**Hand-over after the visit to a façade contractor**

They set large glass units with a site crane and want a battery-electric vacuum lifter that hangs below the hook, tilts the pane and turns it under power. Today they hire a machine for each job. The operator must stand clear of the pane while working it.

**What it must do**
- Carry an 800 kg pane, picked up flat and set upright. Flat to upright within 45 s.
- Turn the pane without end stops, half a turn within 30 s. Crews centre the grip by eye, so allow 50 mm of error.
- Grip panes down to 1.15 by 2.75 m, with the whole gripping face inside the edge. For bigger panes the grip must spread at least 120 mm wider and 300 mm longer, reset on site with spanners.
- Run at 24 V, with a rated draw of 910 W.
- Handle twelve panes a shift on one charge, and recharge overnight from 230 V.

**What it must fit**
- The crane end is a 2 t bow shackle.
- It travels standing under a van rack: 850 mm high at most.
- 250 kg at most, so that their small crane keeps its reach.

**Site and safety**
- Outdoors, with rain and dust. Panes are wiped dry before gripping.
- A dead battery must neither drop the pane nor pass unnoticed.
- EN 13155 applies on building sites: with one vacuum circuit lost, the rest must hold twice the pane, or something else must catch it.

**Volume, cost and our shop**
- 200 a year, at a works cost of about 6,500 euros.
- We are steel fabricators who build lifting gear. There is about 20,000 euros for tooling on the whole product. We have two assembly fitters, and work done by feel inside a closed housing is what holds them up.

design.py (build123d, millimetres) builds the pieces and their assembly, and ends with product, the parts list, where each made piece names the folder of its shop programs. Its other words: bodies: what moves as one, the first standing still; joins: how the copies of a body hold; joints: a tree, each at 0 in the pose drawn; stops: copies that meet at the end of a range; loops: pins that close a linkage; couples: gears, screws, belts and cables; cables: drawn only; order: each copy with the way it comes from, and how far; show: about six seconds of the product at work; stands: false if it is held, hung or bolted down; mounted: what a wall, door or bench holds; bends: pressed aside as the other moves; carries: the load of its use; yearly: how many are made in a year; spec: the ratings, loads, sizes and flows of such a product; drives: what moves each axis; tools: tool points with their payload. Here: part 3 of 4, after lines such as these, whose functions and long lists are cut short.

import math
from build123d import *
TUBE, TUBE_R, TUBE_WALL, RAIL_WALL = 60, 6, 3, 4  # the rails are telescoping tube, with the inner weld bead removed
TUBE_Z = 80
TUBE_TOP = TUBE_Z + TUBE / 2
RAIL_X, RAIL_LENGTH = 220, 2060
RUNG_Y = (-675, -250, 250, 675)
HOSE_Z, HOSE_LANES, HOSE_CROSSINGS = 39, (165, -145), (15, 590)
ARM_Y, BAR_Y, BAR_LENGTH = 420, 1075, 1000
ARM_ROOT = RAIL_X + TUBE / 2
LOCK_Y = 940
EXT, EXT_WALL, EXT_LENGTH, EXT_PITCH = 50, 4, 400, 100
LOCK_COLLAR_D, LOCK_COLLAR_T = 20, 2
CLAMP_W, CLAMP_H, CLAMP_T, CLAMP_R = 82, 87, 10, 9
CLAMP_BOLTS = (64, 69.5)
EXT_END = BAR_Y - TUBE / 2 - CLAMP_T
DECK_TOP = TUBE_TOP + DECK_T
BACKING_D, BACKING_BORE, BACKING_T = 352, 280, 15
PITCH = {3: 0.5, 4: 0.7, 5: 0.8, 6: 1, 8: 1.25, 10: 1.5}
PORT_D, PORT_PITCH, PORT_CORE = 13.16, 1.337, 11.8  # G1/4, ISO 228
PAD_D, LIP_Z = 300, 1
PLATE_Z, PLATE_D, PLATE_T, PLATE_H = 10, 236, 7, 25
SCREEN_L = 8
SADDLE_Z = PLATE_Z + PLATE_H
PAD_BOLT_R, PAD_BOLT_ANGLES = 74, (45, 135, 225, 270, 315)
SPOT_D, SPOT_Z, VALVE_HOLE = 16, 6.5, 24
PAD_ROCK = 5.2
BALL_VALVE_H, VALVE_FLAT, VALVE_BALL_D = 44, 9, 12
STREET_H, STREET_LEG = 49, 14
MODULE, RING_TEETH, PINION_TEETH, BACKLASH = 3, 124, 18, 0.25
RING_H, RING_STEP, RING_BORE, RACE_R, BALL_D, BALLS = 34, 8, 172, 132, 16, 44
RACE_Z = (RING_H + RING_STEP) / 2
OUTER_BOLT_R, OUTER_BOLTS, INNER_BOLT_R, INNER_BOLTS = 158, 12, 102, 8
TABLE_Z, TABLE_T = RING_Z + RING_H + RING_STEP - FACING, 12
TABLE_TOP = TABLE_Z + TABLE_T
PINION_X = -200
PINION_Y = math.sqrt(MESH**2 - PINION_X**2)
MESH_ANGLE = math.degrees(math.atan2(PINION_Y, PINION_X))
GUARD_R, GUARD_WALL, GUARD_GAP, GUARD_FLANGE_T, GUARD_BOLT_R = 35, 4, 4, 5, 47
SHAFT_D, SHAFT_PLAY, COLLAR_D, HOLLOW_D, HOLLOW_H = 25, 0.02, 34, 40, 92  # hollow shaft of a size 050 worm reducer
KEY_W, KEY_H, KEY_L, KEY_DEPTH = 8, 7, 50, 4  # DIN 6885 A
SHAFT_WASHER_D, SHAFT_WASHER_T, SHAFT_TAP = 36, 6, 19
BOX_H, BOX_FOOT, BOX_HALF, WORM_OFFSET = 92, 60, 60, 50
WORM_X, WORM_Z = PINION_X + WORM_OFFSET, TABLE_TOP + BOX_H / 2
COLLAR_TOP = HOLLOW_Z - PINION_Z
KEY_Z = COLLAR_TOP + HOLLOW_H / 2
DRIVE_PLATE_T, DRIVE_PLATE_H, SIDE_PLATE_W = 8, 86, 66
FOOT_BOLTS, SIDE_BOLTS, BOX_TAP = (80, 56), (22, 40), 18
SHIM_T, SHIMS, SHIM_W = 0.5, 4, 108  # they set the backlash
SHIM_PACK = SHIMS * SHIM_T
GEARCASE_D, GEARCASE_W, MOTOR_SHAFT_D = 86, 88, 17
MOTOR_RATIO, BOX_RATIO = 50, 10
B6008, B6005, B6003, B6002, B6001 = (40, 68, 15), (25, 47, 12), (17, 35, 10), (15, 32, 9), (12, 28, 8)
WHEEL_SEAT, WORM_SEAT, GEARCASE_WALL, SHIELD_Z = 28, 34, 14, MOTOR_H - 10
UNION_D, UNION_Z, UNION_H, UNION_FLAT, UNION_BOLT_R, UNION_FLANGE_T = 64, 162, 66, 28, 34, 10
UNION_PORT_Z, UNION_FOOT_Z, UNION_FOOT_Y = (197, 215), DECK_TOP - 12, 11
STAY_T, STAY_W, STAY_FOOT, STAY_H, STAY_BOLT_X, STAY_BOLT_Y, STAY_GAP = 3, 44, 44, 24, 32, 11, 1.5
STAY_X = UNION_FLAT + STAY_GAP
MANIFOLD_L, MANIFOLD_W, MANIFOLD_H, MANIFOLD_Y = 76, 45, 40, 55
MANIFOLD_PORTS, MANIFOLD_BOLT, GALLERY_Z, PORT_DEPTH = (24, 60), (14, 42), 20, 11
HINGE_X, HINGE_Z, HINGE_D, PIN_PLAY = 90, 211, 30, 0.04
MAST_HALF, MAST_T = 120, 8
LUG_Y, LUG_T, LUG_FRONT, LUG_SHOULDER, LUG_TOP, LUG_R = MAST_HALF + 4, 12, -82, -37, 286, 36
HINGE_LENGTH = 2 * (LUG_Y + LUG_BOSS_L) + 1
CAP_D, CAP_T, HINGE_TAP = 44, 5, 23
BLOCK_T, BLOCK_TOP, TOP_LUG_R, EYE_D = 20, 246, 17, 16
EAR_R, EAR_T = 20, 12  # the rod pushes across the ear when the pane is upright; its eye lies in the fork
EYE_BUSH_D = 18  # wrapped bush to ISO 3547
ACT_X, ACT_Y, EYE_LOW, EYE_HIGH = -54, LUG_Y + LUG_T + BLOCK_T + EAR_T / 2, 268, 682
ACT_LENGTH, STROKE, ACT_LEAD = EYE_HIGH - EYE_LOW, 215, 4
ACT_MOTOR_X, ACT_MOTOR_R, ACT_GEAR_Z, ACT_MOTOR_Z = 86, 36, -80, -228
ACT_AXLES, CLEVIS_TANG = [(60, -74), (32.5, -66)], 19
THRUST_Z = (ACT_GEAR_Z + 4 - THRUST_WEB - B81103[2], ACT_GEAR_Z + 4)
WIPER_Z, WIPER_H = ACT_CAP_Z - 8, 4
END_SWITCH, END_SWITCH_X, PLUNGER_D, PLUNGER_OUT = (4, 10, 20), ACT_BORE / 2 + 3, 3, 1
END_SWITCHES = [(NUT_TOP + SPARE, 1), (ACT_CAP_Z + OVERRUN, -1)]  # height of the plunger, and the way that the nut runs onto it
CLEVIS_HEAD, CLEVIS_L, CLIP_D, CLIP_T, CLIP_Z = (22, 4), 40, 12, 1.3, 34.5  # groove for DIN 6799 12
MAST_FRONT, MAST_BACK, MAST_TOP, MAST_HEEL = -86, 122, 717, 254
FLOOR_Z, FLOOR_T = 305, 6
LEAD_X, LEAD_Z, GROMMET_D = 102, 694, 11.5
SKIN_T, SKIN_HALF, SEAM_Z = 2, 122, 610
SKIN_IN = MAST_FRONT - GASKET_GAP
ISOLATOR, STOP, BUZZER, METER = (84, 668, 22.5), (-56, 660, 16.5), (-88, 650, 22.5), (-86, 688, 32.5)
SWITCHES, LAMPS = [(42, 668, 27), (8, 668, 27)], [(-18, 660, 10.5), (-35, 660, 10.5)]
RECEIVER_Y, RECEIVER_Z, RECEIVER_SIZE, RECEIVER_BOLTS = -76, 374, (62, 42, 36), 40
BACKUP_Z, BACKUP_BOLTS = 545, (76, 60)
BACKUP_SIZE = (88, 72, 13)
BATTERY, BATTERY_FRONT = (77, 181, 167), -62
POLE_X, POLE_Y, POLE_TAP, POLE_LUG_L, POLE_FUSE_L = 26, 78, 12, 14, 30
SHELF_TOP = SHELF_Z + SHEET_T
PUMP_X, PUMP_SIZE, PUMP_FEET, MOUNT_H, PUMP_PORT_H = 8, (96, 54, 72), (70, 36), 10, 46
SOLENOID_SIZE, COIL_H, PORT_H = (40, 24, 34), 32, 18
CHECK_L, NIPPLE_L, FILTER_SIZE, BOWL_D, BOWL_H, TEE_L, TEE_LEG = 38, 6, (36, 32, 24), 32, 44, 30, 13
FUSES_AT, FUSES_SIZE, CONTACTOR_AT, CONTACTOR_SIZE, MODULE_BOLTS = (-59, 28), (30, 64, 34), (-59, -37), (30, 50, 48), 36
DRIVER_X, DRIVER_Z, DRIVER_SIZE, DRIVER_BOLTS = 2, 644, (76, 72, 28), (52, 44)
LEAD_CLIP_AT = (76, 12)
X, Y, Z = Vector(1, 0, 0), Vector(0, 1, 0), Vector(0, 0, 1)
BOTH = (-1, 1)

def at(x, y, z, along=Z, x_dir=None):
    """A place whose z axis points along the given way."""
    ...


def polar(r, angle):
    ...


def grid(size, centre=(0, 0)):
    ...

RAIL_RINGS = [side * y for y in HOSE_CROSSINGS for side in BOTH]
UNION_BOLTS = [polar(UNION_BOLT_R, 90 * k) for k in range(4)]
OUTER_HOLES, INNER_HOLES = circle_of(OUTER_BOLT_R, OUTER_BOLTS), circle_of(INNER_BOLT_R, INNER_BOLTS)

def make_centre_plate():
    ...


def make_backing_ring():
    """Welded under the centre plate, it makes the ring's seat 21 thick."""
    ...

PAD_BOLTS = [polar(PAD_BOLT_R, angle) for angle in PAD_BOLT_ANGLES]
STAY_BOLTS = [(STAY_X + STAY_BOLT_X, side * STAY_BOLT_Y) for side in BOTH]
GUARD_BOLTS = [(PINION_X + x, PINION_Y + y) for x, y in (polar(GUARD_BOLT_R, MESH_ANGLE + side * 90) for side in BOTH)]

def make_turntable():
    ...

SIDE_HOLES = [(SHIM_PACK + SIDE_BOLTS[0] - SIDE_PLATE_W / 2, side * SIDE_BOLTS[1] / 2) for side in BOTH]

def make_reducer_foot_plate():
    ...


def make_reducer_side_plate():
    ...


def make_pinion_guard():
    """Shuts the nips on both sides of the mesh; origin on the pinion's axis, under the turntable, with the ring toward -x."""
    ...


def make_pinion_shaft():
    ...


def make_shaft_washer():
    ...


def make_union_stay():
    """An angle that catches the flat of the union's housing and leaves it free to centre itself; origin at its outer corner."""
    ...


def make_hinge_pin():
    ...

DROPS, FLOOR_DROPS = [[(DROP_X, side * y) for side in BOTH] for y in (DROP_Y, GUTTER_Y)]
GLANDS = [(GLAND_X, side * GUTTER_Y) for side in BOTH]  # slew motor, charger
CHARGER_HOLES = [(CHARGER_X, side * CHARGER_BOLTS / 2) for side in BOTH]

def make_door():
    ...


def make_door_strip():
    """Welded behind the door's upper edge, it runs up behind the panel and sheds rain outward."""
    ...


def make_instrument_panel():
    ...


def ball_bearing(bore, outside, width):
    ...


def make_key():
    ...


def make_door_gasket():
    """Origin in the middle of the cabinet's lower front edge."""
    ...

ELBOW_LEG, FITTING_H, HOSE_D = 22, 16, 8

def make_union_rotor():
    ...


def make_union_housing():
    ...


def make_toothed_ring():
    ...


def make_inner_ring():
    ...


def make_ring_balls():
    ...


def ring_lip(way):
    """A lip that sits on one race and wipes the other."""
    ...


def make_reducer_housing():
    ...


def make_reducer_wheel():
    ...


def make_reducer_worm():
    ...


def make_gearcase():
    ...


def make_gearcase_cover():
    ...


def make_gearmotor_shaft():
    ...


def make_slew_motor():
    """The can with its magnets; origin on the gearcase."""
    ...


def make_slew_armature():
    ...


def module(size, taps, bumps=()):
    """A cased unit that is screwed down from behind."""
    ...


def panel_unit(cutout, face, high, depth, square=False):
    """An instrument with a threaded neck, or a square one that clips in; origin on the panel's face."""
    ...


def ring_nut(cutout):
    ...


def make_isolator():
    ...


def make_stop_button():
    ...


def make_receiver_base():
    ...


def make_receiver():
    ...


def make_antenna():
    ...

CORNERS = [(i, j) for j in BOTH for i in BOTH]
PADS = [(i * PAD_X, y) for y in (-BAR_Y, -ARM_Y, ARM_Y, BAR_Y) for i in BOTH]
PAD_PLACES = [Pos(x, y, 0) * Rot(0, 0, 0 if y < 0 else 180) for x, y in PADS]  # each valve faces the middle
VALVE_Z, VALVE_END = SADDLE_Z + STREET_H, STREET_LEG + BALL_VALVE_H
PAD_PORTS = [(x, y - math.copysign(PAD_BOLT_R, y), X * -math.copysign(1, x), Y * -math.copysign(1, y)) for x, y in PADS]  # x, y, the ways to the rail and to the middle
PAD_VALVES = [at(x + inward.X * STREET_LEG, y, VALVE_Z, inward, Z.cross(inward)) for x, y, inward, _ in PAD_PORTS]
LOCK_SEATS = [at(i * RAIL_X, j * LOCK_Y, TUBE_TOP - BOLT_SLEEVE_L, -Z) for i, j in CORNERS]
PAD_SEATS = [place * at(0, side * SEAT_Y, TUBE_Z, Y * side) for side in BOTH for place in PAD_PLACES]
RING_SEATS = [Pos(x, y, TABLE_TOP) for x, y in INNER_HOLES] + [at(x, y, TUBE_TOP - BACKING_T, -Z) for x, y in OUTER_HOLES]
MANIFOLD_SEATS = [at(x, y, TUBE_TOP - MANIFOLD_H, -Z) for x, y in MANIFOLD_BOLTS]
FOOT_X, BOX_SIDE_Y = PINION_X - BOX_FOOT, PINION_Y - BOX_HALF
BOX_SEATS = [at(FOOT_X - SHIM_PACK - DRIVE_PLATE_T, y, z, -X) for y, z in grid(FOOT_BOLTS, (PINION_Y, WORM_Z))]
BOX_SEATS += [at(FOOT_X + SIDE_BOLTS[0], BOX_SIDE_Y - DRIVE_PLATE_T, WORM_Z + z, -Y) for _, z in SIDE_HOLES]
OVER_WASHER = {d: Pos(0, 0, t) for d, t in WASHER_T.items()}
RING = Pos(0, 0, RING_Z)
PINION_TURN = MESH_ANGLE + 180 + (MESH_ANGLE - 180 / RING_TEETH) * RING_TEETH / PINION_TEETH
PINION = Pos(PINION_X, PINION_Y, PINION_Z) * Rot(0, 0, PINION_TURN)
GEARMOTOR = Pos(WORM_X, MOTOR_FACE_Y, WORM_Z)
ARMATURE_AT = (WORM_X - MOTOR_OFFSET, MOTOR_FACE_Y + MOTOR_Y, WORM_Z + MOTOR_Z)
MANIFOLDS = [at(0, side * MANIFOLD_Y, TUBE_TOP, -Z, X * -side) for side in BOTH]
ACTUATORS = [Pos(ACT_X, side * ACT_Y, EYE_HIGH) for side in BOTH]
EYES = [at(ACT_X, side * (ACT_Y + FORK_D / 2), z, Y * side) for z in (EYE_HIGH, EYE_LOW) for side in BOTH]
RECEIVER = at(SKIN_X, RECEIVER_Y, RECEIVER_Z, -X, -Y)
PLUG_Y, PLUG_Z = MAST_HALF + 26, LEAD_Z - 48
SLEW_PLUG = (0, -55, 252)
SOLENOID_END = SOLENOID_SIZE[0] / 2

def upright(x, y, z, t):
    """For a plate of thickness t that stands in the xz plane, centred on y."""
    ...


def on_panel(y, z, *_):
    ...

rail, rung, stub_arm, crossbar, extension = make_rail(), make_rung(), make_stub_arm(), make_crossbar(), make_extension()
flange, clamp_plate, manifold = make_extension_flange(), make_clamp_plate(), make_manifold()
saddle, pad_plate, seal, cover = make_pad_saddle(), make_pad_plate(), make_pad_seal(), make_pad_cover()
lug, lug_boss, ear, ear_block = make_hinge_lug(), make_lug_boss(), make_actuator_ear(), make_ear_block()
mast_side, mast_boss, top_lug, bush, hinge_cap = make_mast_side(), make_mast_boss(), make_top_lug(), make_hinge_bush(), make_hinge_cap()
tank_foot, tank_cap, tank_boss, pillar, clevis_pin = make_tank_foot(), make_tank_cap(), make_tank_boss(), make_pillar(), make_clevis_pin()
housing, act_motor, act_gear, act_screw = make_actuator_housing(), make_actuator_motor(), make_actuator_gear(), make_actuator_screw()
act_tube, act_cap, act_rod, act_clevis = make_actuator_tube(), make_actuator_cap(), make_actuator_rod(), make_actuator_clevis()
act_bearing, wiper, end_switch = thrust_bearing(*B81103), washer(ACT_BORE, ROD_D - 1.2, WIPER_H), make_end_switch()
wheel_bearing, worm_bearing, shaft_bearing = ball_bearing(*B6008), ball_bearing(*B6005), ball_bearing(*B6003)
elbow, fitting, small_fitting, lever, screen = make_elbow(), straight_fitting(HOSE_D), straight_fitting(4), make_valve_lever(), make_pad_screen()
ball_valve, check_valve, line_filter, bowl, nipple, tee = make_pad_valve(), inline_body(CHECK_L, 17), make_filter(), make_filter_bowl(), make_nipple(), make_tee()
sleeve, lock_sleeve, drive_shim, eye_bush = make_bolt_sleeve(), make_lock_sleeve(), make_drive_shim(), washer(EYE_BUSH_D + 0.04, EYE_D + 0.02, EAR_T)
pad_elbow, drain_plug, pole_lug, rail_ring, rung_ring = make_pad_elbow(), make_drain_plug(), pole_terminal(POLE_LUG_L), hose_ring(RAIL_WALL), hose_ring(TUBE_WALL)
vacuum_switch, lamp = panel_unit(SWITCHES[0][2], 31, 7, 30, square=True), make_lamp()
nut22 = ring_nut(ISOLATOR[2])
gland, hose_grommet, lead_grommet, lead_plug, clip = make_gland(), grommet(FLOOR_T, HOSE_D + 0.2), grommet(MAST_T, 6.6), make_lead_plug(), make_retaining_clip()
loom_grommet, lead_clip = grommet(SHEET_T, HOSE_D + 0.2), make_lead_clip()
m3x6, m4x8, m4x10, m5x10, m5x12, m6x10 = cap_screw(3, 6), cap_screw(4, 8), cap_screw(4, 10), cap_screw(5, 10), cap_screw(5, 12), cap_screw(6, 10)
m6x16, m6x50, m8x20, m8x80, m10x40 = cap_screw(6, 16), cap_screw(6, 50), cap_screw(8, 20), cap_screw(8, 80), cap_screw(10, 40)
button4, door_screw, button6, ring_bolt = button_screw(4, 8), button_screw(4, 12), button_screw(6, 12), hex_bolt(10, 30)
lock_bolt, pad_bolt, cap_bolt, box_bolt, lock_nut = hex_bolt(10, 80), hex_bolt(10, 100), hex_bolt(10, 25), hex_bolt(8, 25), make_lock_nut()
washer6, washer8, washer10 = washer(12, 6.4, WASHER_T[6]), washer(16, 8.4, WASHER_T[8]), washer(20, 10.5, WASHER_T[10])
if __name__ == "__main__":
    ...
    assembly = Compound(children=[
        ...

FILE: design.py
        *[at(x, y, FLOOR_Z - 5, -Z) * m5x10 for x, y in CHARGER_HOLES],  # Screw M5x10
        *[at(x, y, FLOOR_Z, -Z) * gland for x, y in GLANDS],  # Cable gland
        *[at(x, y, FLOOR_Z, -Z) * hose_grommet for x, y in FLOOR_DROPS],  # Hose grommet
        *[at(LEAD_X, side * MAST_HALF, LEAD_Z, Y * side) * lead_grommet for side in BOTH],  # Lead grommet
        *[Pos(x, y, SHELF_TOP) * loom_grommet for x, y in DROPS],  # Loom grommet
        *[at(LEAD_CLIP_AT[0], side * LEAD_CLIP_AT[1], MAST_TOP - MAST_T, -Z) * lead_clip for side in BOTH],  # Lead clip
        *[Pos(LEAD_X, side * PLUG_Y, PLUG_Z) * lead_plug for side in BOTH],  # Lead plug
        at(*SLEW_PLUG, X) * lead_plug,  # Lead plug-3
        at(MAST_FRONT, 0, FLOOR_Z, -X, -Y) * make_door_gasket(),  # Door gasket-1
        at(SKIN_IN, 0, FLOOR_Z, -X, -Y) * make_door(),  # Door-1
        at(SKIN_IN, 0, SEAM_Z - 2, X) * make_door_strip(),  # Door strip-1
        at(SKIN_IN, 0, BACKUP_Z, X) * module(BACKUP_SIZE, grid(BACKUP_BOLTS)),  # Back-up battery-1
        at(SKIN_IN, 0, SEAM_Z, -X, -Y) * make_instrument_panel(),  # Instrument panel-1
        on_panel(*ISOLATOR) * make_isolator(),  # Isolator-1
        on_panel(*STOP) * make_stop_button(),  # Stop button-1
        on_panel(*BUZZER) * panel_unit(BUZZER[2], 36, 10, 30),  # Buzzer-1
        on_panel(*METER) * panel_unit(METER[2], 38, 8, 26),  # Battery meter-1
        *[on_panel(*cutout) * vacuum_switch for cutout in SWITCHES],  # Vacuum switch
        *[on_panel(*cutout) * lamp for cutout in LAMPS],  # Lamp
        *[at(SKIN_IN, y, z, X) * nut22 for y, z, _ in (ISOLATOR, BUZZER)],  # Ring nut M22
        at(SKIN_IN, *STOP[:2], X) * ring_nut(STOP[2]),  # Ring nut M16-1
        at(SKIN_IN, *METER[:2], X) * ring_nut(METER[2]),  # Ring nut M32-1
        RECEIVER * make_receiver(),  # Receiver-1
        RECEIVER * make_receiver_base(),  # Receiver base-1
        RECEIVER * at(0, RECEIVER_SIZE[1], RECEIVER_SIZE[2] / 2, Y) * make_antenna(),  # Antenna-1
        *[place * housing for place in ACTUATORS],  # Actuator housing
        *[place * act_clevis for place in ACTUATORS],  # Actuator clevis
        *[place * Pos(ACT_MOTOR_X, 0, ACT_GEAR_Z) * act_motor for place in ACTUATORS],  # Actuator motor
        *[place * Pos(x, 0, z) * act_gear for place in ACTUATORS for x, z in ACT_AXLES],  # Actuator gear
        *[place * act_screw for place in ACTUATORS],  # Actuator screw
        *[place * act_tube for place in ACTUATORS],  # Actuator tube
        *[place * act_cap for place in ACTUATORS],  # Actuator cap
        *[place * act_rod for place in ACTUATORS],  # Actuator rod
        *[place * Pos(0, 0, z) * act_bearing for place in ACTUATORS for z in THRUST_Z],  # Actuator bearing
        *[place * Pos(0, 0, WIPER_Z) * wiper for place in ACTUATORS],  # Actuator wiper
        *[place * at(END_SWITCH_X, 0, z, Z * way) * end_switch for place in ACTUATORS for z, way in END_SWITCHES],  # Actuator end switch
        *[place * clevis_pin for place in EYES],  # Clevis pin
        *[place * Pos(0, 0, -CLIP_Z - CLIP_T - 0.05) * clip for place in EYES],  # Retaining clip
        Pos(0, 0, TABLE_Z) * make_turntable(),  # Turntable-1
        *[upright(HINGE_X, side * (LUG_Y + LUG_T / 2), HINGE_Z, LUG_T) * lug for side in BOTH],  # Hinge lug
        *[at(HINGE_X, side * LUG_Y, HINGE_Z, Y * side) * lug_boss for side in BOTH],  # Lug boss
        *[upright(ACT_X, side * (LUG_Y + LUG_T + BLOCK_T / 2), TABLE_TOP, BLOCK_T) * ear_block for side in BOTH],  # Ear block
        *[upright(ACT_X, side * ACT_Y, EYE_LOW, EAR_T) * ear for side in BOTH],  # Actuator ear
        at(HINGE_X, 0, HINGE_Z, Y) * make_hinge_pin(),  # Hinge pin-1
        *[at(HINGE_X, side * HINGE_LENGTH / 2, HINGE_Z, Y * side) * hinge_cap for side in BOTH],  # Hinge cap
        *[at(HINGE_X, side * (HINGE_LENGTH / 2 + CAP_T), HINGE_Z, Y * side) * cap_bolt for side in BOTH],  # Cap bolt
        at(FOOT_X - SHIM_PACK - DRIVE_PLATE_T, PINION_Y - DRIVE_PLATE_T / 2, WORM_Z, X) * make_reducer_foot_plate(),  # Reducer foot plate-1
        at(FOOT_X - SHIM_PACK + SIDE_PLATE_W / 2, BOX_SIDE_Y, WORM_Z, -Y) * make_reducer_side_plate(),  # Reducer side plate-1
        *[at(FOOT_X - SHIM_PACK + k * SHIM_T, PINION_Y, WORM_Z, X) * drive_shim for k in range(SHIMS)],  # Drive shim
        Pos(PINION_X, PINION_Y, TABLE_Z) * Rot(0, 0, MESH_ANGLE) * make_pinion_guard(),  # Pinion guard-1
        *[at(x, y, TABLE_Z - GUARD_FLANGE_T, -Z) * m5x12 for x, y in GUARD_BOLTS],  # Screw M5x12
        Pos(PINION_X, PINION_Y, WORM_Z) * make_reducer_housing(),  # Reducer housing-1
        PINION * Pos(0, 0, KEY_Z) * make_reducer_wheel(),  # Reducer wheel-1
        Pos(WORM_X, PINION_Y, WORM_Z) * make_reducer_worm(),  # Reducer worm-1
        *[at(PINION_X, PINION_Y, WORM_Z + side * WHEEL_SEAT, Z * side) * wheel_bearing for side in BOTH],  # Wheel bearing
        *[at(WORM_X, PINION_Y + side * WORM_SEAT, WORM_Z, Y * side) * worm_bearing for side in BOTH],  # Worm bearing
        *[seat * OVER_WASHER[8] * box_bolt for seat in BOX_SEATS],  # Reducer bolt
        GEARMOTOR * make_gearcase(),  # Gearcase-1
        GEARMOTOR * make_gearcase_cover(),  # Gearcase cover-1
        GEARMOTOR * make_gearmotor_shaft(),  # Gearmotor shaft-1
        Pos(ARMATURE_AT) * make_slew_motor(),  # Slew motor-1
        Pos(ARMATURE_AT) * make_slew_armature(),  # Slew armature-1
        *[GEARMOTOR * at(0, -y, 0, Y) * shaft_bearing for y in (GEARCASE_WALL, GEARCASE_W)],  # Gearmotor bearing
        at(*ARMATURE_AT, -Z) * ball_bearing(*B6002),  # Lower armature bearing-1
        Pos(ARMATURE_AT) * Pos(0, 0, SHIELD_Z) * ball_bearing(*B6001),  # Upper armature bearing-1
        PINION * make_pinion_shaft(),  # Pinion shaft-1
        PINION * at(SHAFT_D / 2 - KEY_DEPTH, 0, KEY_Z, X, Z) * make_key(),  # Key-1
        PINION * Pos(0, 0, COLLAR_TOP + HOLLOW_H) * make_shaft_washer(),  # Shaft washer-1
        PINION * Pos(0, 0, COLLAR_TOP + HOLLOW_H + SHAFT_WASHER_T) * m8x20,  # Screw M8x20-1
        RING * make_toothed_ring(),  # Toothed ring-1
        RING * make_inner_ring(),  # Inner ring-1
        RING * make_ring_balls(),  # Ring balls-1
        RING * Pos(0, 0, RING_H) * ring_lip(1),  # Upper ring seal-1
        RING * Pos(0, 0, RING_STEP) * ring_lip(-1),  # Lower ring seal-1
        *[seat * OVER_WASHER[10] * ring_bolt for seat in RING_SEATS[:INNER_BOLTS]],  # Ring bolt
        *[seat * OVER_WASHER[10] * m10x40 for seat in RING_SEATS[INNER_BOLTS:]],  # Ring screw
        Pos(0, 0, DECK_TOP) * make_union_rotor(),  # Union rotor-1
        Pos(0, 0, UNION_Z) * make_union_housing(),  # Union housing-1
        *[Pos(x, y, DECK_TOP + UNION_FLANGE_T) * m6x16 for x, y in UNION_BOLTS],  # Screw M6x16
        Pos(STAY_X, 0, TABLE_TOP) * make_union_stay(),  # Union stay-1
        *[Pos(x, y, TABLE_TOP + STAY_T) * m6x10 for x, y in STAY_BOLTS],  # Screw M6x10
        *[at(side * RAIL_X, 0, TUBE_Z, Y) * rail for side in BOTH],  # Rail
        *[at(0, y, TUBE_Z, X * math.copysign(1, y), Z) * rung for y in RUNG_Y],  # Rung
        *[at(side * RAIL_X, y, TUBE_TOP - TUBE, -Z, Y) * rail_ring for side in BOTH for y in RAIL_RINGS],  # Rail hose ring
        *[at(x * math.copysign(1, y), y, TUBE_TOP - TUBE, -Z) * rung_ring for y in RUNG_Y[1:3] for x in HOSE_LANES],  # Rung hose ring
        *[at(i * ARM_ROOT, j * ARM_Y, TUBE_Z, X * i) * stub_arm for i, j in CORNERS],  # Stub arm
        Pos(0, 0, TUBE_TOP) * make_centre_plate(),  # Centre plate-1
        Pos(0, 0, TUBE_TOP - BACKING_T) * make_backing_ring(),  # Backing ring-1
        *[place * manifold for place in MANIFOLDS],  # Manifold
        *[seat * OVER_WASHER[6] * m6x50 for seat in MANIFOLD_SEATS],  # Manifold screw
        *[at(i * RAIL_X, j * EXT_END, TUBE_Z, Y * -j) * extension for i, j in CORNERS],  # Extension
        *[at(i * RAIL_X, j * EXT_END, TUBE_Z, Y * j) * flange for i, j in CORNERS],  # Extension flange
        *[Pos(i * RAIL_X, j * LOCK_Y, TUBE_TOP) * lock_sleeve for i, j in CORNERS],  # Lock sleeve
        *[Pos(i * RAIL_X, j * LOCK_Y, TUBE_TOP + LOCK_COLLAR_T) * lock_bolt for i, j in CORNERS],  # Lock bolt
        *[seat * OVER_WASHER[10] * lock_nut for seat in LOCK_SEATS + PAD_SEATS[8:]],  # Lock nut
        *[at(0, side * BAR_Y, TUBE_Z, X) * crossbar for side in BOTH],  # Crossbar
        *[at(i * RAIL_X, j * (BAR_Y + TUBE / 2), TUBE_Z, Y * j) * clamp_plate for i, j in CORNERS],  # Clamp plate
        *[at(x, j * (BAR_Y + TUBE / 2 + CLAMP_T), z, Y * j) * m8x80 for i, j in CORNERS for x, z in grid(CLAMP_BOLTS, (i * RAIL_X, TUBE_Z))],  # Clamp screw
        *[place * Pos(0, 0, SADDLE_Z) * saddle for place in PAD_PLACES],  # Pad saddle
        *[place * Pos(0, 0, PLATE_Z) * pad_plate for place in PAD_PLACES],  # Pad plate
        *[place * Pos(0, 0, LIP_Z) * seal for place in PAD_PLACES],  # Pad seal
        *[place * cover for place in PAD_PLACES],  # Pad cover
        *[place * Pos(0, PAD_BOLT_R, PLATE_Z) * screen for place in PAD_PLACES],  # Pad screen
        *[place * Pos(x, y, SADDLE_Z + SPOT_Z) * m8x20 for place in PAD_PLACES for x, y in PAD_BOLTS],  # Screw M8x20
        *[place * at(0, 0, TUBE_Z, Y) * sleeve for place in PAD_PLACES],  # Bolt sleeve
        *[seat * OVER_WASHER[10] * pad_bolt for seat in PAD_SEATS[:8]],  # Pad bolt
        *[at(x, y, SADDLE_Z, Z, inward) * pad_elbow for x, y, inward, _ in PAD_PORTS],  # Pad elbow
        *[place * ball_valve for place in PAD_VALVES],  # Pad valve
        *[place * at(0, VALVE_FLAT, BALL_VALVE_H / 2, Y, -X) * lever for place in PAD_VALVES],  # Valve lever
        *[seat * washer6 for seat in MANIFOLD_SEATS],  # Washer M6
        *[seat * washer8 for seat in BOX_SEATS],  # Washer M8
        *[seat * washer10 for seat in LOCK_SEATS + PAD_SEATS + RING_SEATS],  # Washer M10
    ])


def n(name, *numbers):
    return [f"{name}-{k}" for k in numbers]


def span(name, first, last):
    return n(name, *range(first, last + 1))


def made(name, material, finish, **more):
    return {name: {"folder": name.lower().replace(" ", "_"), "material": material, "finish": finish, **more}}


def bought(name, title, material, finish, grams, threads=(), **more):
    return {name: {"bought": title, "material": material, "finish": finish, "grams": grams, **({"threads": list(threads)} if threads else {}), **more}}

def thread(d, start, way, length, male=False, pitch=None):
    return {"male": male, "d": d, "pitch": pitch or (PORT_PITCH if d == PORT_D else PITCH[d]), "from": list(start), "to": list(Vector(start) + way * length)}


def neck(cutout):
    return [thread(int(cutout[2]), (0, 0, 0), -Z, 12, male=True, pitch=1)]


YELLOW, BLACK, RED, ZINC = "#f0a010 paint", "#18181a plastic", "red plastic", "zinc steel"
S235, S355, STEEL, ALU, BRASS = "mild steel S235", "structural steel S355", "steel C45", "aluminium 6061-T6", "brass C360"
BALL_STEEL = "bearing steel 100Cr6"
NIPPLE, POLE_SCREW = thread(PORT_D, (0, 0, 0), -Z, 8, male=True), thread(5, (0, 0, 0), -Z, POLE_TAP - 2, male=True)
ACTUATOR = f"linear actuator 24 V 15 A, 15 kN moving, 30 kN static, 5.5 mm/s, {STROKE} mm stroke, self-locking lead screw, Hall sensors, end switches"
SLEW_RING = "slewing ring bearing, four-point ball, 124 outer teeth module 3"
SLEW_DRIVE = f"DC motor 24 V 250 W 4000 rpm with two-stage worm reducer gearbox {MOTOR_RATIO * BOX_RATIO}:1, self-locking, 90 N m at a 25 mm hollow shaft"
UNION = "rotary union, 2 passages G1/4, for vacuum"
RADIO = "radio remote receiver 24 V, 8 relays"
PAD_VALVE = "mini ball valve G1/4"
FILTER = "vacuum filter G1/4 with water trap, clear bowl and drain"
CHARGER = "potted battery charger 24 V 3 A, IP65, double insulated, with capped and fused C18 inlet"

pieces = {}
for name in ("Rail", "Rung", "Stub arm", "Crossbar", "Extension", "Centre plate", "Backing ring", "Extension flange", "Clamp plate",
             "Turntable", "Hinge lug", "Lug boss", "Ear block", "Reducer foot plate", "Reducer side plate",
             "Mast side", "Mast back", "Mast floor", "Mast roof", "Mast boss", "Top beam", "Lifting web", "Top lug"):
    pieces |= made(name, S355, YELLOW)
for name in ("Tank", "Near tank", "Tank foot", "Tank cap", "Tank boss"):
    pieces |= made(name, ALU, "aluminium")
for name in ("Shaft washer", "Hinge cap", "Union stay", "Pillar", "Battery bar"):
    pieces |= made(name, S235, ZINC)
for piece in [
    made("Actuator ear", "structural steel S690", YELLOW),  # twice the rated load brings about 510 MPa at the bore
    made("Pad saddle", "aluminium A356", "aluminium"),
    made("Pad plate", "aluminium A356", "aluminium"),
    made("Pad seal", "rubber EPDM", "black rubber"),
    made("Manifold", ALU, "aluminium"),
    made("Pinion shaft", "alloy steel 42CrMo4", "blackened steel"),
    made("Hinge pin", "alloy steel 42CrMo4", ZINC),
    made("Clevis pin", "alloy steel 42CrMo4", ZINC),
    made("Hinge bush", "phosphor bronze", "bronze"),
    made("Bolt sleeve", S355, ZINC),
    made("Lock sleeve", S355, ZINC),
    made("Drive shim", "stainless steel 304", "stainless steel"),
    made("Pinion guard", "PA12", BLACK),
    made("Chassis", "steel DC01", ZINC),
    made("Door", "stainless steel 304", "stainless steel"),
    made("Door strip", "stainless steel 304", "stainless steel"),
    made("Instrument panel", "stainless steel 304", "stainless steel"),
    made("Control board", "FR4", "green plastic"),
    bought("Actuator housing", ACTUATOR, "aluminium A380", "#1c1c1e paint", 1060),
    bought("Actuator clevis", ACTUATOR, STEEL, ZINC, 170),
    bought("Actuator motor", ACTUATOR, STEEL, ZINC, 1500),
    bought("Actuator gear", ACTUATOR, STEEL, "steel", 55),
    bought("Actuator screw", ACTUATOR, STEEL, "steel", 890),
    bought("Actuator tube", ACTUATOR, "aluminium 6063-T6", "aluminium", 850),
    bought("Actuator cap", ACTUATOR, "PA6-GF30", BLACK, 30),
    bought("Actuator rod", ACTUATOR, "stainless steel 304", "chrome", 1050),
    bought("Actuator bearing", ACTUATOR, BALL_STEEL, "chrome", 27),
    bought("Actuator wiper", ACTUATOR, "rubber NBR", "black rubber", 2),
    bought("Actuator end switch", ACTUATOR, "PA6", "#d8402c plastic", 2),
    bought("Lead plug", "in-line plug and socket, keyed, 6 poles, 20 A, IP67", "PA6", BLACK, 30),
    bought("Toothed ring", SLEW_RING, "alloy steel 42CrMo4", "steel", 13400, [thread(10, (x, y, 0), Z, 22) for x, y in OUTER_HOLES]),
    bought("Inner ring", SLEW_RING, "alloy steel 42CrMo4", "steel", 7800, [thread(10, (x, y, RING_H + RING_STEP), -Z, 22) for x, y in INNER_HOLES]),
    bought("Ring balls", SLEW_RING, BALL_STEEL, "chrome", 800),
    bought("Upper ring seal", SLEW_RING, "rubber NBR", "black rubber", 18),
    bought("Lower ring seal", SLEW_RING, "rubber NBR", "black rubber", 18),
    bought("Reducer housing", SLEW_DRIVE, "aluminium A380", "aluminium", 1650,
           [thread(8, (-BOX_FOOT, y, z), X, BOX_TAP) for y, z in grid(FOOT_BOLTS)] + [thread(8, (SIDE_BOLTS[0] - BOX_FOOT, -BOX_HALF, z), Y, BOX_TAP) for _, z in SIDE_HOLES]),
    bought("Reducer wheel", SLEW_DRIVE, "phosphor bronze", "bronze", 1000),
    bought("Reducer worm", SLEW_DRIVE, STEEL, "steel", 460),
    bought("Wheel bearing", SLEW_DRIVE, BALL_STEEL, "chrome", 190),
    bought("Worm bearing", SLEW_DRIVE, BALL_STEEL, "chrome", 80),
    bought("Gearcase", SLEW_DRIVE, "aluminium A380", "#1c1c1e paint", 650),
    bought("Gearcase cover", SLEW_DRIVE, "aluminium A380", "#8d887c paint", 90),
    bought("Gearmotor shaft", SLEW_DRIVE, STEEL, "steel", 600),
    bought("Slew motor", SLEW_DRIVE, S235, "#141416 paint", 1400),
    bought("Slew armature", SLEW_DRIVE, STEEL, "copper", 1200),
    bought("Gearmotor bearing", SLEW_DRIVE, BALL_STEEL, "chrome", 39),
    bought("Lower armature bearing", SLEW_DRIVE, BALL_STEEL, "chrome", 30),
    bought("Upper armature bearing", SLEW_DRIVE, BALL_STEEL, "chrome", 22),
    bought("Eye bush", f"wrapped plain bush {EYE_D}x{EYE_BUSH_D}x{EAR_T}, steel-backed", S235, "bronze", 5),
    bought("Key", "parallel key DIN 6885 A 8x7x50", STEEL, "steel", 21),
    bought("Union rotor", UNION, "stainless steel 304", "stainless steel", 1100, [thread(PORT_D, (0, side * UNION_FOOT_Y, UNION_FOOT_Z - DECK_TOP), Z, 10) for side in BOTH]),
    bought("Union housing", UNION, ALU, "aluminium", 380, [thread(PORT_D, (0, side * UNION_FLAT, z - UNION_Z), Y * -side, 9) for side, z in zip(BOTH, UNION_PORT_Z)]),
    bought("Pad cover", "elasticated dust cover for a 300 mm pad", "fabric", "#a9cbe6 fabric", 12, flexible=True),
    bought("Pad screen", "sintered filter plug G1/4, inner hexagon", "phosphor bronze", "bronze", 5, [thread(PORT_D, (0, 0, 0), Z, SCREEN_L, male=True)]),
    bought("Pad elbow", "long street elbow G1/4", BRASS, "chrome", 85, [NIPPLE, thread(PORT_D, (STREET_LEG, 0, STREET_H), -X, 10)]),
    bought("Drain plug", "hexagon screw plug G1/4 with sealing collar", BRASS, "chrome", 22, [NIPPLE]),
    bought("Pad valve", PAD_VALVE, BRASS, "chrome", 55, [NIPPLE, thread(PORT_D, (0, 0, BALL_VALVE_H), -Z, 10)]),
    bought("Valve lever", PAD_VALVE, "PA6", BLACK, 3),
    bought("Check valve", "vacuum non-return valve G1/4, opens at 1 kPa, flow from the male to the female end", BRASS, "chrome", 45,
           [NIPPLE, thread(PORT_D, (0, 0, CHECK_L), -Z, 10)]),
    bought("Filter", FILTER, ALU, "aluminium", 65, [thread(PORT_D, (side * FILTER_SIZE[0] / 2, 0, 0), X * -side, 10) for side in BOTH]),
    bought("Filter bowl", FILTER, "PA6", "clear", 12),
    bought("Nipple", "hexagon double nipple G1/4", BRASS, "chrome", 22, [NIPPLE, thread(PORT_D, (0, 0, NIPPLE_L), Z, 8, male=True)]),
    bought("Tee", "tee G1/4, male branch", BRASS, "chrome", 45, [NIPPLE, *[thread(PORT_D, (side * TEE_L / 2, 0, TEE_LEG), X * -side, 10) for side in BOTH]]),
    bought("Elbow", "push-in swivel elbow G1/4 for 8 mm tube", BRASS, BLACK, 20, [NIPPLE]),
    bought("Straight fitting", "push-in fitting G1/4 for 8 mm tube, inner hexagon", BRASS, "chrome", 16, [NIPPLE]),
    bought("Sensor fitting", "push-in fitting G1/4 for 4 mm tube, inner hexagon", BRASS, "chrome", 16, [NIPPLE]),
    bought("Vacuum pump", "diaphragm vacuum pump 24 V 80 W, -85 kPa", "aluminium A380", "#3a3c40 paint", 1000, [thread(4, (x, y, 0), Z, 7) for x, y in grid(PUMP_FEET)]),
    bought("Pump mount", "anti-vibration mount 12 x 10, steel ends M4", S235, "black rubber", 4, [thread(4, (0, 0, MOUNT_H), Z, 6, male=True), thread(4, (0, 0, 0), Z, 7)]),
    bought("Solenoid valve", "3/2 impulse solenoid valve G1/4 24 V 5 W, direct-acting, for vacuum, grip and vent windings, stays as it is without power", ALU, "#30343a paint", 190,
           [thread(PORT_D, (side * SOLENOID_END, 0, PORT_H), X * -side, 10) for side in BOTH]),
    bought("Battery", "sealed lead-acid battery 12 V 20 Ah, M5 inserts", "ABS", BLACK, 6000, [thread(5, (-POLE_X, side * POLE_Y, BATTERY[2]), -Z, POLE_TAP) for side in BOTH]),
    bought("Battery fuse", "shrouded battery terminal fuse holder, 60 A and 5 A, with M5 screw", "copper", RED, 25, [POLE_SCREW]),
    bought("Pole lug", "ring terminal with M5 screw and insulating boot", "copper", "black rubber", 10, [POLE_SCREW]),
    bought("Battery strap", "webbing strap 20 mm with buckle and pull loop", "fabric", "#202024 fabric", 15, flexible=True),
    bought("Battery pad", "self-adhesive foam strip 150 x 24 x 6", "foam", "black rubber", 3),
    bought("Battery cushion", "self-adhesive foam block 120 x 40 x 20", "foam", "black rubber", 12),
    bought("Back-up battery", "battery box 9 V with six AAA cells, lid and snap connector", "ABS", BLACK, 110, [thread(4, (x, y, 0), Z, 10) for x, y in grid(BACKUP_BOLTS)]),
    bought("Door gasket", "self-adhesive closed-cell EPDM foam tape, 3 mm", "foam", "black rubber", 4),
    bought("Charger", CHARGER, "ABS V0", BLACK, 420),
    bought("Inlet cap", CHARGER, "rubber EPDM", "black rubber", 5),
    bought("Fuse block", "blade fuse block 32 V 60 A with minus bar: 40 A, 15 A", "PA6-GF30", BLACK, 90, [thread(4, (0, side * MODULE_BOLTS / 2, 0), Z, 10) for side in BOTH]),
    bought("Contactor", "DC contactor 24 V 80 A", "PA6-GF30", "#404044 plastic", 160, [thread(4, (0, side * MODULE_BOLTS / 2, 0), Z, 10) for side in BOTH]),
    bought("Tilt controller", "synchronising controller for 2 actuators with soft limits, 24 V 2 x 20 A", ALU, "#25508c paint", 200, [thread(4, (x, y, 0), Z, 10) for x, y in grid(DRIVER_BOLTS)]),
    bought("Slew driver", "reversing DC motor driver with soft start, 24 V 30 A", ALU, "#25508c paint", 200, [thread(4, (x, y, 0), Z, 10) for x, y in grid(DRIVER_BOLTS)]),
    bought("Isolator", "rotary battery isolator switch 24 V 63 A with auxiliary contact", "PA6", BLACK, 70, neck(ISOLATOR)),
    bought("Stop button", "emergency stop button 16 mm, 24 V 3 A", "PA6", "#e0c030 plastic", 20, neck(STOP)),
    bought("Buzzer", "panel buzzer 6 to 28 V, 0.5 W at 24 V", "ABS", BLACK, 25, neck(BUZZER)),
    bought("Battery meter", "round battery meter 24 V", "ABS", "white plastic", 35, neck(METER)),
    bought("Vacuum switch", "digital vacuum switch with gauge display 24 V, 2 PNP outputs", "ABS", "white plastic", 40),
    bought("Lamp", "snap-in LED panel lamp 10 mm 24 V", "PC", "#70747a plastic", 3),
    *[bought(f"Ring nut M{d}", f"panel nut M{d}x1", BRASS, "chrome", d / 4, [thread(d, (0, 0, 0), Z, 4, pitch=1)]) for d in (16, 22, 32)],
    bought("Receiver", RADIO, "ABS", "#f04830 plastic", 160, [thread(4, (side * RECEIVER_BOLTS / 2, RECEIVER_SIZE[1] / 2, 0), Z, 10) for side in BOTH]),
    bought("Receiver base", RADIO, "ABS", BLACK, 60),
    bought("Antenna", RADIO, "ABS", BLACK, 10),
    bought("Rail hose ring", "push-mount cable ring 18 mm for a 4 mm wall", "PA6", BLACK, 1),
    bought("Rung hose ring", "push-mount cable ring 18 mm for a 3 mm wall", "PA6", BLACK, 1),
    bought("Hose grommet", "snap bushing for 8 mm tube", "PA6", BLACK, 2),
    bought("Loom grommet", "snap bushing 11.5 for 2 mm sheet", "PA6", BLACK, 1),
    bought("Lead clip", "self-adhesive cable clamp for 6.5 mm cable", "PA6", BLACK, 1),
    bought("Lead grommet", "strain-relief snap bushing for 6.5 mm cable", "PA6", BLACK, 2),
]:
    pieces |= piece
# Screws in tapped metal are set with thread locker, and G1/4 threads with sealant. Clamp screws take 12 N m, pad and lock bolts 15, ring screws and bolts 45.
# The ring bolts have hexagon heads, so that a ring spanner reaches the two under the hinge pin from behind.
for name, title in {
    "Screw M3x6": "ISO4762 M3x6", "Screw M4x8": "ISO4762 M4x8", "Screw M4x10": "ISO4762 M4x10", "Screw M5x10": "ISO4762 M5x10", "Screw M5x12": "ISO4762 M5x12", "Screw M6x10": "ISO4762 M6x10",
    "Screw M6x16": "ISO4762 M6x16", "Manifold screw": "ISO4762 M6x50", "Screw M8x20": "ISO4762 M8x20", "Clamp screw": "ISO4762 M8x80", "Ring screw": "ISO4762 M10x40",
    "Button screw": "ISO7380 M4x8", "Door screw": "ISO7380 M4x12", "Tank screw": "ISO7380 M6x12", "Ring bolt": "ISO4017 M10x30",
    "Reducer bolt": "ISO4017 M8x25", "Cap bolt": "ISO4017 M10x25", "Lock bolt": "ISO4017 M10x80",
    "Pad bolt": "ISO4017 M10x100", "Lock nut": "ISO7040 M10", "Washer M6": "ISO7089 M6", "Washer M8": "ISO7089 M8", "Washer M10": "ISO7089 M10",
    "Retaining clip": "DIN6799 12", "Cable gland": "GLAND M12", "Board spacer": "STANDOFF M3x10",
}.items():
    pieces[name] = {"bought": title}
pieces["Screw M8x20"]["finish"] = "blackened steel"
pieces["Cable gland"]["finish"] = BLACK
for name in ("Clamp screw", "Ring screw", "Ring bolt", "Button screw", "Door screw", "Tank screw", "Reducer bolt", "Cap bolt", "Lock bolt", "Pad bolt", "Lock nut", "Washer M8", "Washer M10"):
    pieces[name]["finish"] = ZINC

SIDES = {1: "near", 2: "far"}
PAD_NUMBERS = range(1, len(PADS) + 1)


def pad_screws(k):
    return span("Screw M8x20", 2 + len(PAD_BOLTS) * (k - 1), 1 + len(PAD_BOLTS) * k)


def actuator_case(k):
    singles = [f"Actuator {name}-{k}" for name in ("housing", "clevis", "motor", "tube", "cap", "wiper")]
    return singles + [copy for name in ("gear", "bearing", "end switch") for copy in n(f"Actuator {name}", 2 * k - 1, 2 * k)]


REDUCER_CASE = ["Reducer housing-1", *n("Wheel bearing", 1, 2), *n("Worm bearing", 1, 2)]
GEARMOTOR_CASE = ["Gearcase-1", "Gearcase cover-1", "Slew motor-1", *n("Gearmotor bearing", 1, 2), "Lower armature bearing-1", "Upper armature bearing-1"]
bodies = {
    "mast": ["Mast back-1"],
    "turntable": ["Turntable-1", "Hinge pin-1", "Reducer foot plate-1", "Reducer side plate-1", "Pinion guard-1", *REDUCER_CASE, *GEARMOTOR_CASE,
                  "Inner ring-1", "Ring balls-1", "Upper ring seal-1", "Union housing-1", "Union stay-1",
                  *[copy for name in ("Hinge lug", "Lug boss", "Ear block", "Actuator ear", "Hinge cap", "Cap bolt", "Screw M6x10") for copy in n(name, 1, 2)],
                  *span("Reducer bolt", 1, 6), *span("Washer M8", 1, 6), *span("Drive shim", 1, SHIMS), *span("Ring bolt", 1, INNER_BOLTS), *span("Washer M10", 21, 28),
                  *n("Eye bush", 3, 4), *n("Screw M5x12", 5, 6), *n("Straight fitting", 5, 6)],
    "frame": ["Centre plate-1", "Backing ring-1", "Toothed ring-1", "Lower ring seal-1", "Union rotor-1", *n("Rail", 1, 2), *n("Crossbar", 1, 2), *n("Manifold", 1, 2), *n("Drain plug", 3, 4),
              *[copy for name in ("Rung", "Stub arm", "Extension", "Extension flange", "Clamp plate", "Lock sleeve", "Lock bolt", "Lock nut", "Washer M10", "Manifold screw", "Washer M6",
                                  "Rung hose ring", "Elbow") for copy in span(name, 1, 4)],
              *span("Clamp screw", 1, 16), *span("Ring screw", 1, OUTER_BOLTS), *span("Washer M10", 29, 40), *span("Screw M6x16", 5, 8),
              *span("Straight fitting", 7, 14), *span("Rail hose ring", 1, 8)],
    "pinion": ["Pinion shaft-1", "Key-1", "Reducer wheel-1", "Shaft washer-1", "Screw M8x20-1"],
    "worm": ["Reducer worm-1", "Gearmotor shaft-1"],
    "armature": ["Slew armature-1"],
}
joints = [
    {"name": "tilt", "type": "hinge", "on": "mast", "moves": "turntable", "at": [HINGE_X, 0, HINGE_Z], "axis": [0, -1, 0], "range": [0, 90]},
    {"name": "rotation", "type": "hinge", "on": "turntable", "moves": "frame", "at": [0, 0, DECK_TOP + RACE_Z], "axis": [0, 0, 1]},
    {"name": "pinion", "type": "hinge", "on": "turntable", "moves": "pinion", "at": [PINION_X, PINION_Y, WORM_Z], "axis": [0, 0, 1]},
    {"name": "worm", "type": "hinge", "on": "turntable", "moves": "worm", "at": [WORM_X, PINION_Y, WORM_Z], "axis": [0, 1, 0]},
    {"name": "armature", "type": "hinge", "on": "turntable", "moves": "armature", "at": list(ARMATURE_AT), "axis": [0, 0, 1]},
]
couples = [
    {"follows": "pinion", "drive": "rotation", "ratio": -RING_TEETH / PINION_TEETH, "between": ["Pinion shaft-1", "Toothed ring-1"]},
    {"follows": "worm", "drive": "pinion", "ratio": BOX_RATIO, "between": ["Reducer worm-1", "Reducer wheel-1"], "unit": True},
    {"follows": "armature", "drive": "worm", "ratio": MOTOR_RATIO, "between": ["Slew armature-1", "Gearmotor shaft-1"], "unit": True},
]
loops, stops = [], []
for k, side in zip(SIDES, BOTH):
    which, eye = SIDES[k], [ACT_X, side * ACT_Y, EYE_HIGH]
    bodies[f"{which} actuator"] = actuator_case(k) + [f"Clevis pin-{k}", f"Retaining clip-{k}"]
    bodies[f"{which} rod"] = [f"Actuator rod-{k}", f"Clevis pin-{k + 2}", f"Retaining clip-{k + 2}"]
    bodies[f"{which} screw"] = [f"Actuator screw-{k}"]
    joints += [
        {"name": f"{which} swing", "type": "hinge", "on": "mast", "moves": f"{which} actuator", "at": eye, "axis": [0, -1, 0]},
        {"name": f"{which} stroke", "type": "slide", "on": f"{which} actuator", "moves": f"{which} rod", "at": eye, "axis": [0, 0, -1]},
        {"name": f"{which} screw", "type": "hinge", "on": f"{which} actuator", "moves": f"{which} screw", "at": eye, "axis": [0, 0, 1]},
    ]
    loops.append({"between": [f"{which} rod", "turntable"], "at": [ACT_X, side * ACT_Y, EYE_LOW], "axis": [0, 1, 0]})
    couples.append({"follows": f"{which} screw", "drive": f"{which} stroke", "ratio": 360 / ACT_LEAD, "between": [f"Actuator screw-{k}", f"Actuator rod-{k}"], "unit": True})
for k, (x, y) in zip(PAD_NUMBERS, PADS):
    bodies[f"pad {k}"] = [*[f"Pad {name}-{k}" for name in ("saddle", "plate", "seal", "cover", "screen", "bolt", "elbow", "valve")], f"Valve lever-{k}", f"Elbow-{k + 4}",
                          f"Bolt sleeve-{k}", f"Lock nut-{k + 4}", *n("Washer M10", k + 4, k + 12), *pad_screws(k)]
    tube = f"Stub arm-{k - 2}" if abs(y) == ARM_Y else f"Crossbar-{1 if y < 0 else 2}"
    stops += [{"joint": f"pad {k}", "at": side * PAD_ROCK, "between": [f"Pad saddle-{k}", tube]} for side in BOTH]
    joints.append({"name": f"pad {k}", "type": "hinge", "on": "frame", "moves": f"pad {k}", "at": [x, y, TUBE_Z], "axis": [0, 1, 0], "range": [-PAD_ROCK, PAD_ROCK], "holds_by": "load"})

# Steel welds are MAG fillets; the mast's box is welded from inside, through its open front, with a sealing run outside. The tanks have gas-tight TIG fillets, the door's strip a seam weld.
# Hinge bushes, extensions, bolt sleeves and the open teeth are greased.
TANKS = {1: "Near tank-1", 2: "Tank-1"}
welds = [(f"Rung-{k}", f"Rail-{r}") for k in range(1, 5) for r in (1, 2)] + [(f"Stub arm-{k}", f"Rail-{2 - k % 2}") for k in range(1, 5)]
welds += [("Centre plate-1", copy) for copy in ["Backing ring-1", *n("Rail", 1, 2), *n("Rung", 2, 3)]] + [(f"Extension-{k}", f"Extension flange-{k}") for k in range(1, 5)]
welds += [("Turntable-1", copy) for copy in ("Reducer foot plate-1", "Reducer side plate-1")] + [("Reducer foot plate-1", "Reducer side plate-1")]
welds += [("Mast back-1", copy) for copy in ("Mast floor-1", "Mast roof-1", "Lifting web-1")] + [("Mast roof-1", "Top beam-1"), ("Mast roof-1", "Lifting web-1"), ("Top beam-1", "Lifting web-1")]
for k in SIDES:
    welds += [(f"{a}-{k}", b if "-" in b else f"{b}-{k}") for a, b in (
        ("Hinge lug", "Turntable-1"), ("Lug boss", "Hinge lug"), ("Ear block", "Hinge lug"), ("Ear block", "Turntable-1"), ("Actuator ear", "Ear block"), ("Actuator ear", "Turntable-1"),
        ("Mast boss", "Mast side"), ("Mast side", "Mast back-1"), ("Mast side", "Mast floor-1"),
        ("Mast side", "Mast roof-1"), ("Mast side", "Top beam-1"), ("Top lug", "Top beam-1"))]
    welds += [(TANKS[k], copy) for copy in (f"Tank foot-{k}", f"Tank cap-{k}", *n("Tank boss", 2 * k - 1, 2 * k))]
joins = [[a, b, "weld"] for a, b in [*welds, ("Door-1", "Door strip-1")]]
joins += [[f"Hinge bush-{k}", f"Mast boss-{k}", "press"] for k in SIDES]
joins += [[f"Eye bush-{k}", f"Top lug-{k}", "press"] for k in SIDES] + [[f"Eye bush-{k + 2}", f"Actuator ear-{k}", "press"] for k in SIDES]
joins += [[copy, "Chassis-1", "press"] for copy in span("Board spacer", 1, 6)]
joins += [[a, b, "glue"] for a, b in (("Battery pad-1", "Battery bar-1"), ("Battery cushion-1", "Mast back-1"), ("Door gasket-1", "Mast side-1"), ("Door gasket-1", "Mast side-2"))]
joins += [[f"Pad seal-{k}", f"Pad plate-{k}", "overmould"] for k in PAD_NUMBERS]
joins += [[f"Pad cover-{k}", f"Pad plate-{k}", "clamp"] for k in PAD_NUMBERS]  # only its elastic hem holds it, and it is pulled off before a lift
joins += [[f"Rail hose ring-{k}", f"Rail-{(k + 3) // 4}", "snap"] for k in range(1, 9)] + [[f"Rung hose ring-{k}", f"Rung-{(k + 3) // 2}", "snap"] for k in range(1, 5)]
INSTRUMENTS = ["Isolator-1", "Stop button-1", "Buzzer-1", "Battery meter-1", *n("Vacuum switch", 1, 2), *n("Lamp", 1, 2)]
joins += [[f"Crossbar-{(k + 1) // 2}", f"Clamp plate-{k}", "clamp"] for k in range(1, 5)]
for k in SIDES:
    joins += [[f"{name}-{k}", "Instrument panel-1", "snap"] for name in ("Vacuum switch", "Lamp")]
    joins += [[f"Hose grommet-{k}", "Mast floor-1", "snap"], [f"Lead grommet-{k}", f"Mast side-{k}", "snap"], [f"Loom grommet-{k}", "Chassis-1", "snap"]]
    joins += [[f"Lead clip-{k}", "Mast roof-1", "glue"], [f"Battery strap-{k}", f"Battery-{k}", "tie"]]


def put(copies, way=None, travel=60):
    return {"put": [copies] if isinstance(copies, str) else copies, **({"from": list(way), "travel": travel} if way else {})}


def group(name, *steps):
    return {"group": name, "steps": list(steps)}


def pair(name, travel, first=1):
    """The near and the far copy, each from its own side."""
    return [put(f"{name}-{first + k}", Y * side, travel) for k, side in enumerate(BOTH)]


# The ring's seat is faced on the welded ladder, before the stub arms go on.
order = [put("Rail-1"), put(span("Rung", 1, 4), X, 80), put("Rail-2", X, 80), group("deck", put("Centre plate-1"), put("Backing ring-1", -Z)), put("@deck", Z),
         put(n("Stub arm", 1, 3), -X), put(n("Stub arm", 2, 4), X)]
for k, (i, j) in enumerate(CORNERS, 1):
    order += [group(f"extension {k}", put(f"Extension flange-{k}"), put(f"Extension-{k}", Y * -j)), put(f"@extension {k}", Y * j, EXT_LENGTH + 20)]
order += [
    put(span("Lock sleeve", 1, 4), Z, 70), put(span("Lock bolt", 1, 4), Z, 90), put(span("Washer M10", 1, 4), -Z, 30), put(span("Lock nut", 1, 4), -Z, 30),
    *pair("Crossbar", 80), put(n("Clamp plate", 1, 2), -Y), put(n("Clamp plate", 3, 4), Y),
    put(span("Clamp screw", 1, 8), -Y, 90), put(span("Clamp screw", 9, 16), Y, 90), put(span("Rail hose ring", 1, 8) + span("Rung hose ring", 1, 4), -Z, 20),
    put(["Union rotor-1", "Union housing-1"], Z), put(span("Screw M6x16", 5, 8), Z, 120), put("Elbow-1", -Z), put("Elbow-2", -Z),
    put(["Toothed ring-1", "Inner ring-1", "Ring balls-1", "Upper ring seal-1", "Lower ring seal-1"], Z, 130), put(span("Washer M10", 29, 40), -Z, 20), put(span("Ring screw", 1, OUTER_BOLTS), -Z, 80),
]
for k, side in zip(SIDES, BOTH):
    order += [group(f"manifold {k}", put(f"Manifold-{k}"), put(f"Drain plug-{2 + k}", Y * -side, 20), put(f"Elbow-{2 + k}", -Z, 20),
                    put(n("Straight fitting", 5 + 2 * k, 6 + 2 * k), -X, 20), put(n("Straight fitting", 9 + 2 * k, 10 + 2 * k), X, 20)), put(f"@manifold {k}", -Z, 80)]
order += [put(span("Washer M6", 1, 4), -Z, 20), put(span("Manifold screw", 1, 4), -Z, 70)]
for k, (_, _, inward, along) in zip(PAD_NUMBERS, PAD_PORTS):
    order += [group(f"pad {k}", put(f"Pad plate-{k}"), put(f"Pad seal-{k}", -Z, 30), put(f"Pad screen-{k}", -Z, 20), put(f"Pad saddle-{k}", Z), put(pad_screws(k), Z, 80)),
              put(f"Bolt sleeve-{k}", -along, 70), put(f"@pad {k}", -Z, 80),
              put(f"Washer M10-{k + 4}", -along, 20), put(f"Pad bolt-{k}", -along, 120), put(f"Washer M10-{k + 12}", along, 30), put(f"Lock nut-{k + 4}", along, 40),
              put(f"Pad elbow-{k}", Z, 30), put([f"Pad valve-{k}", f"Valve lever-{k}"], inward, 15), put(f"Elbow-{k + 4}", inward, 15)]
order += [
    group("turntable", put("Turntable-1"),
          *[step for k, side in zip(SIDES, BOTH) for step in (group(f"lug {k}", put(f"Hinge lug-{k}"), put(f"Lug boss-{k}", Y * side)), put(f"@lug {k}", Z))],
          put(n("Ear block", 1, 2), Z, 130), put(n("Actuator ear", 1, 2), Z, 130), put("Reducer foot plate-1", Z, 100), put("Reducer side plate-1", Z, 100),
          *pair("Eye bush", 20, 3), put("Pinion guard-1", -Z), put(n("Screw M5x12", 5, 6), -Z, 50)),
    put("@turntable", Z, 130), put(span("Washer M10", 21, 28), Z, 20), put(span("Ring bolt", 1, INNER_BOLTS), Z, 130), put("Union stay-1", Z, 80), put(n("Screw M6x10", 1, 2), Z, 70),
    group("slew drive", put([*REDUCER_CASE, "Reducer wheel-1", "Reducer worm-1", *GEARMOTOR_CASE, "Gearmotor shaft-1", "Slew armature-1"]),
          group("pinion", put("Pinion shaft-1"), put("Key-1", Vector(*polar(1, PINION_TURN)), 20)), put("@pinion", -Z, 160), put("Shaft washer-1", Z, 20), put("Screw M8x20-1", Z, 30)),
    put("@slew drive", Z, 160), *[put(copy, Z, 100) for copy in span("Drive shim", 1, SHIMS)],
    put(span("Washer M8", 1, 4), -X, 20), put(span("Reducer bolt", 1, 4), -X, 40), put(n("Washer M8", 5, 6), -Y, 20), put(n("Reducer bolt", 5, 6), -Y, 30),
    *pair("Straight fitting", 20, 5),
    # The leads of actuators, charger and slew motor are laid in the empty mast, and hang out of its front until the chassis is in.
    group("mast", put("Mast back-1"), put("Mast floor-1", -X), put("Mast roof-1", -X),
          *[step for k, side in zip(SIDES, BOTH) for step in (group(f"side {k}", put(f"Mast side-{k}"), put(f"Mast boss-{k}", Y * -side)), put(f"@side {k}", Y * side, 80))],
          put("Top beam-1", Z, 80), put("Lifting web-1", Z), *pair("Top lug", 30), *pair("Hinge bush", 40), *pair("Eye bush", 20),
          put(n("Pillar", 3, 4), -X, 160), put(n("Pillar", 1, 2), -X, 40), put(span("Screw M6x16", 1, 4), -Z, 30), put("Battery cushion-1", -X, 220),
          put(n("Cable gland", 1, 2), -Z, 20), put(n("Hose grommet", 1, 2), -Z, 20), *pair("Lead grommet", 20), put(n("Lead clip", 1, 2), -Z, 20),
          put(["Charger-1", "Inlet cap-1"], -Z), put(n("Screw M5x10", 1, 2), -Z, 20), put("Lead plug-3", -Z, 120)),
    put("@mast", Z, 130), put("Hinge pin-1", -Y, HINGE_LENGTH + 20), *pair("Hinge cap", 20), *pair("Cap bolt", 40),
]
# Each actuator is run by itself until its eye is in line with the ear's; the controller then learns that place as flat.
for k, side in zip(SIDES, BOTH):
    order += [put(actuator_case(k) + [f"Actuator screw-{k}", f"Actuator rod-{k}"], -X, 220), put(n("Clevis pin", k, k + 2), Y * side, 50), put(n("Retaining clip", k, k + 2), -X, 30)]
order += [
    *pair("Lead plug", 40),
    # The chassis is piped, wired and tested for leaks on the bench.
    group("chassis", put("Chassis-1"), put(span("Board spacer", 1, 6), X, 20),
          *[step for k in SIDES for step in (
              group(f"tank {k}", put(TANKS[k]), put(n("Tank boss", 2 * k - 1, 2 * k), -X, 20), put(f"Tank foot-{k}", -Z, 20), put(f"Tank cap-{k}", Z, 20), put(f"Drain plug-{k}", -Z, 20)),
              put(f"@tank {k}", X, 30))],
          put(span("Tank screw", 1, 8), -X, 20), put(n("Check valve", 1, 2), -X, 20), put(n("Straight fitting", 1, 2), -X, 20),
          put(n("Nipple", 1, 2), -X, 20), put(n("Solenoid valve", 1, 2), -X, 20), put(n("Nipple", 3, 4), -X, 20),
          *[put([f"Filter-{k}", f"Filter bowl-{k}"], -X, 20) for k in SIDES], put(n("Tee", 1, 2), -X, 20), put(n("Sensor fitting", 1, 2), Z, 20), put(n("Straight fitting", 3, 4), -Z, 12),
          put("Control board-1", -X, 20), put(span("Screw M3x6", 1, 6), -X, 20),
          *[step for k in SIDES for step in (group(f"pump {k}", put(f"Vacuum pump-{k}"), put(span("Pump mount", 4 * k - 3, 4 * k), -Z, 20)), put(f"@pump {k}", -X, 160))],
          put(["Fuse block-1", "Contactor-1"], Z, 30), put(span("Screw M4x8", 1, 8) + span("Screw M4x10", 1, 4), -Z, 20),
          put(["Tilt controller-1", "Slew driver-1"], -X, 100), put(span("Button screw", 1, 4), -Y, 20), put(span("Button screw", 5, 8), Y, 20)),
    put("@chassis", -X, 220), put(n("Screw M5x12", 3, 4), -X, 30), put(n("Loom grommet", 1, 2), Z, 15),
    # Both batteries pass over the slew motor: the lower one is lifted by its strap when the upper one is out.
    group("lower battery", put("Battery-1"), {"put": ["Battery strap-1"], "in_place": "tied"}, put(n("Pole lug", 1, 3), -X, 20)),
    {"put": ["@lower battery"], "path": [[-4, 0, 0], [0, 0, 64], [-220, 0, 0]]},
    group("upper battery", put("Battery-2"), {"put": ["Battery strap-2"], "in_place": "tied"}), put("@upper battery", -X, 220),
    group("battery bar", put("Battery bar-1"), put("Battery pad-1", X, 20)), put("@battery bar", -X, 30), put(n("Screw M5x12", 1, 2), -X, 30),
    put(["Pole lug-2", "Battery fuse-1"], -X, 20), put("Door gasket-1", -X, 20),
    group("door", put("Door-1"), put("Door strip-1", X, 20), put(["Receiver-1", "Receiver base-1", "Antenna-1"], -X, 20), put(n("Screw M4x10", 5, 6), X, 20),
          put("Back-up battery-1", X, 20), put(span("Button screw", 9, 12), -X, 20)),
    put("@door", -X, 20), put(span("Door screw", 1, 6), -X, 20),
    group("panel", put("Instrument panel-1"), put(INSTRUMENTS, -X, 50), put([*n("Ring nut M22", 1, 2), "Ring nut M16-1", "Ring nut M32-1"], X, 40)), put("@panel", -X), put(span("Door screw", 7, 10), -X, 20),
    put(span("Pad cover", 1, 8), -Z, 60),
]


def waypoint(body, point, way):
    return [body, [round(v, 1) for v in point], [round(v, 3) for v in Vector(way).normalized()]]


def straights(d, body, *corners):
    """The way along straights that are joined by bends of 3.3 diameters."""
    points = [Vector(corner) for corner in corners]
    ways = [(b - a).normalized() for a, b in zip(points, points[1:])]
    through = [(points[0], ways[0])]
    for point, before, after in zip(points[1:], ways, ways[1:]):
        lead = 3.3 * d * math.tan(math.radians(before.get_angle(after)) / 2)
        through += [(point - before * lead, before), (point + after * lead, after)]
    through.append((points[-1], ways[-1]))
    return [waypoint(body, *p) for p, q in zip(through, [None] + through) if not q or (p[0] - q[0]).dot(q[1]) > 1]


def cable(d, finish, through):
    return {"d": d, "finish": finish, "through": through}


def run(d, finish, *corners, body="mast"):
    return cable(d, finish, straights(d, body, *corners))


HOSE, LEAD = "#e9e2d6 plastic", "black rubber"
COIL_X, COIL_Z, COIL_R, COIL_PITCH = ARM_ROOT + 36, 38, 27, 40
WRAP_R, WRAP_Y, WRAP_LEAD_Y = 27, 78, -60


def behind_pin(body, y, angle):
    """A point of the turn that hoses and motor lead take over and behind the hinge pin. It is longest with the pads flat, and slackens as they tilt."""
    up, back = polar(1, angle)
    return waypoint(body, (HINGE_X + WRAP_R * back, y, HINGE_Z + WRAP_R * up), (up, 0, -back))


def pad_hose(k, port, lane):
    """From a manifold's outlet through the rings under rung and rail, then coiled along the rail's outside to the pad's valve."""
    (x, y), (i, j) = PADS[k - 1], [math.copysign(1, v) for v in PADS[k - 1]]
    outer, port_z = abs(y) == BAR_Y, TUBE_TOP - GALLERY_Z
    cross = j * HOSE_CROSSINGS[outer]
    mouth = Vector(x - i * (VALVE_END + PORT_H), y - j * (PAD_BOLT_R + ELBOW_LEG + 2), VALVE_Z)
    turns = int((abs(mouth.Y - cross) - 100) / COIL_PITCH)
    feed = [(i * lane, port + j * 85, HOSE_Z), (i * lane, cross, HOSE_Z)] if outer else [(i * 180, cross, HOSE_Z + math.copysign(4, port))]
    through = straights(HOSE_D, "frame", (i * (MANIFOLD_W / 2 + 6), port, port_z), (i * (75 if outer else lane), port, port_z), *feed, (i * (RAIL_X + 3), cross, HOSE_Z))
    for q in range(4 * turns + 2):
        c, s = polar(COIL_R, 90 * (q - 1))
        through.append(waypoint("frame", (i * (COIL_X + c), cross + j * (5 + COIL_PITCH * q / 4), COIL_Z + s), (-i * s, j * COIL_PITCH / (2 * math.pi), c)))
    return cable(HOSE_D, HOSE, through + [waypoint(f"pad {k}", mouth + Y * j * reach, Y * j) for reach in (-10, 10)])
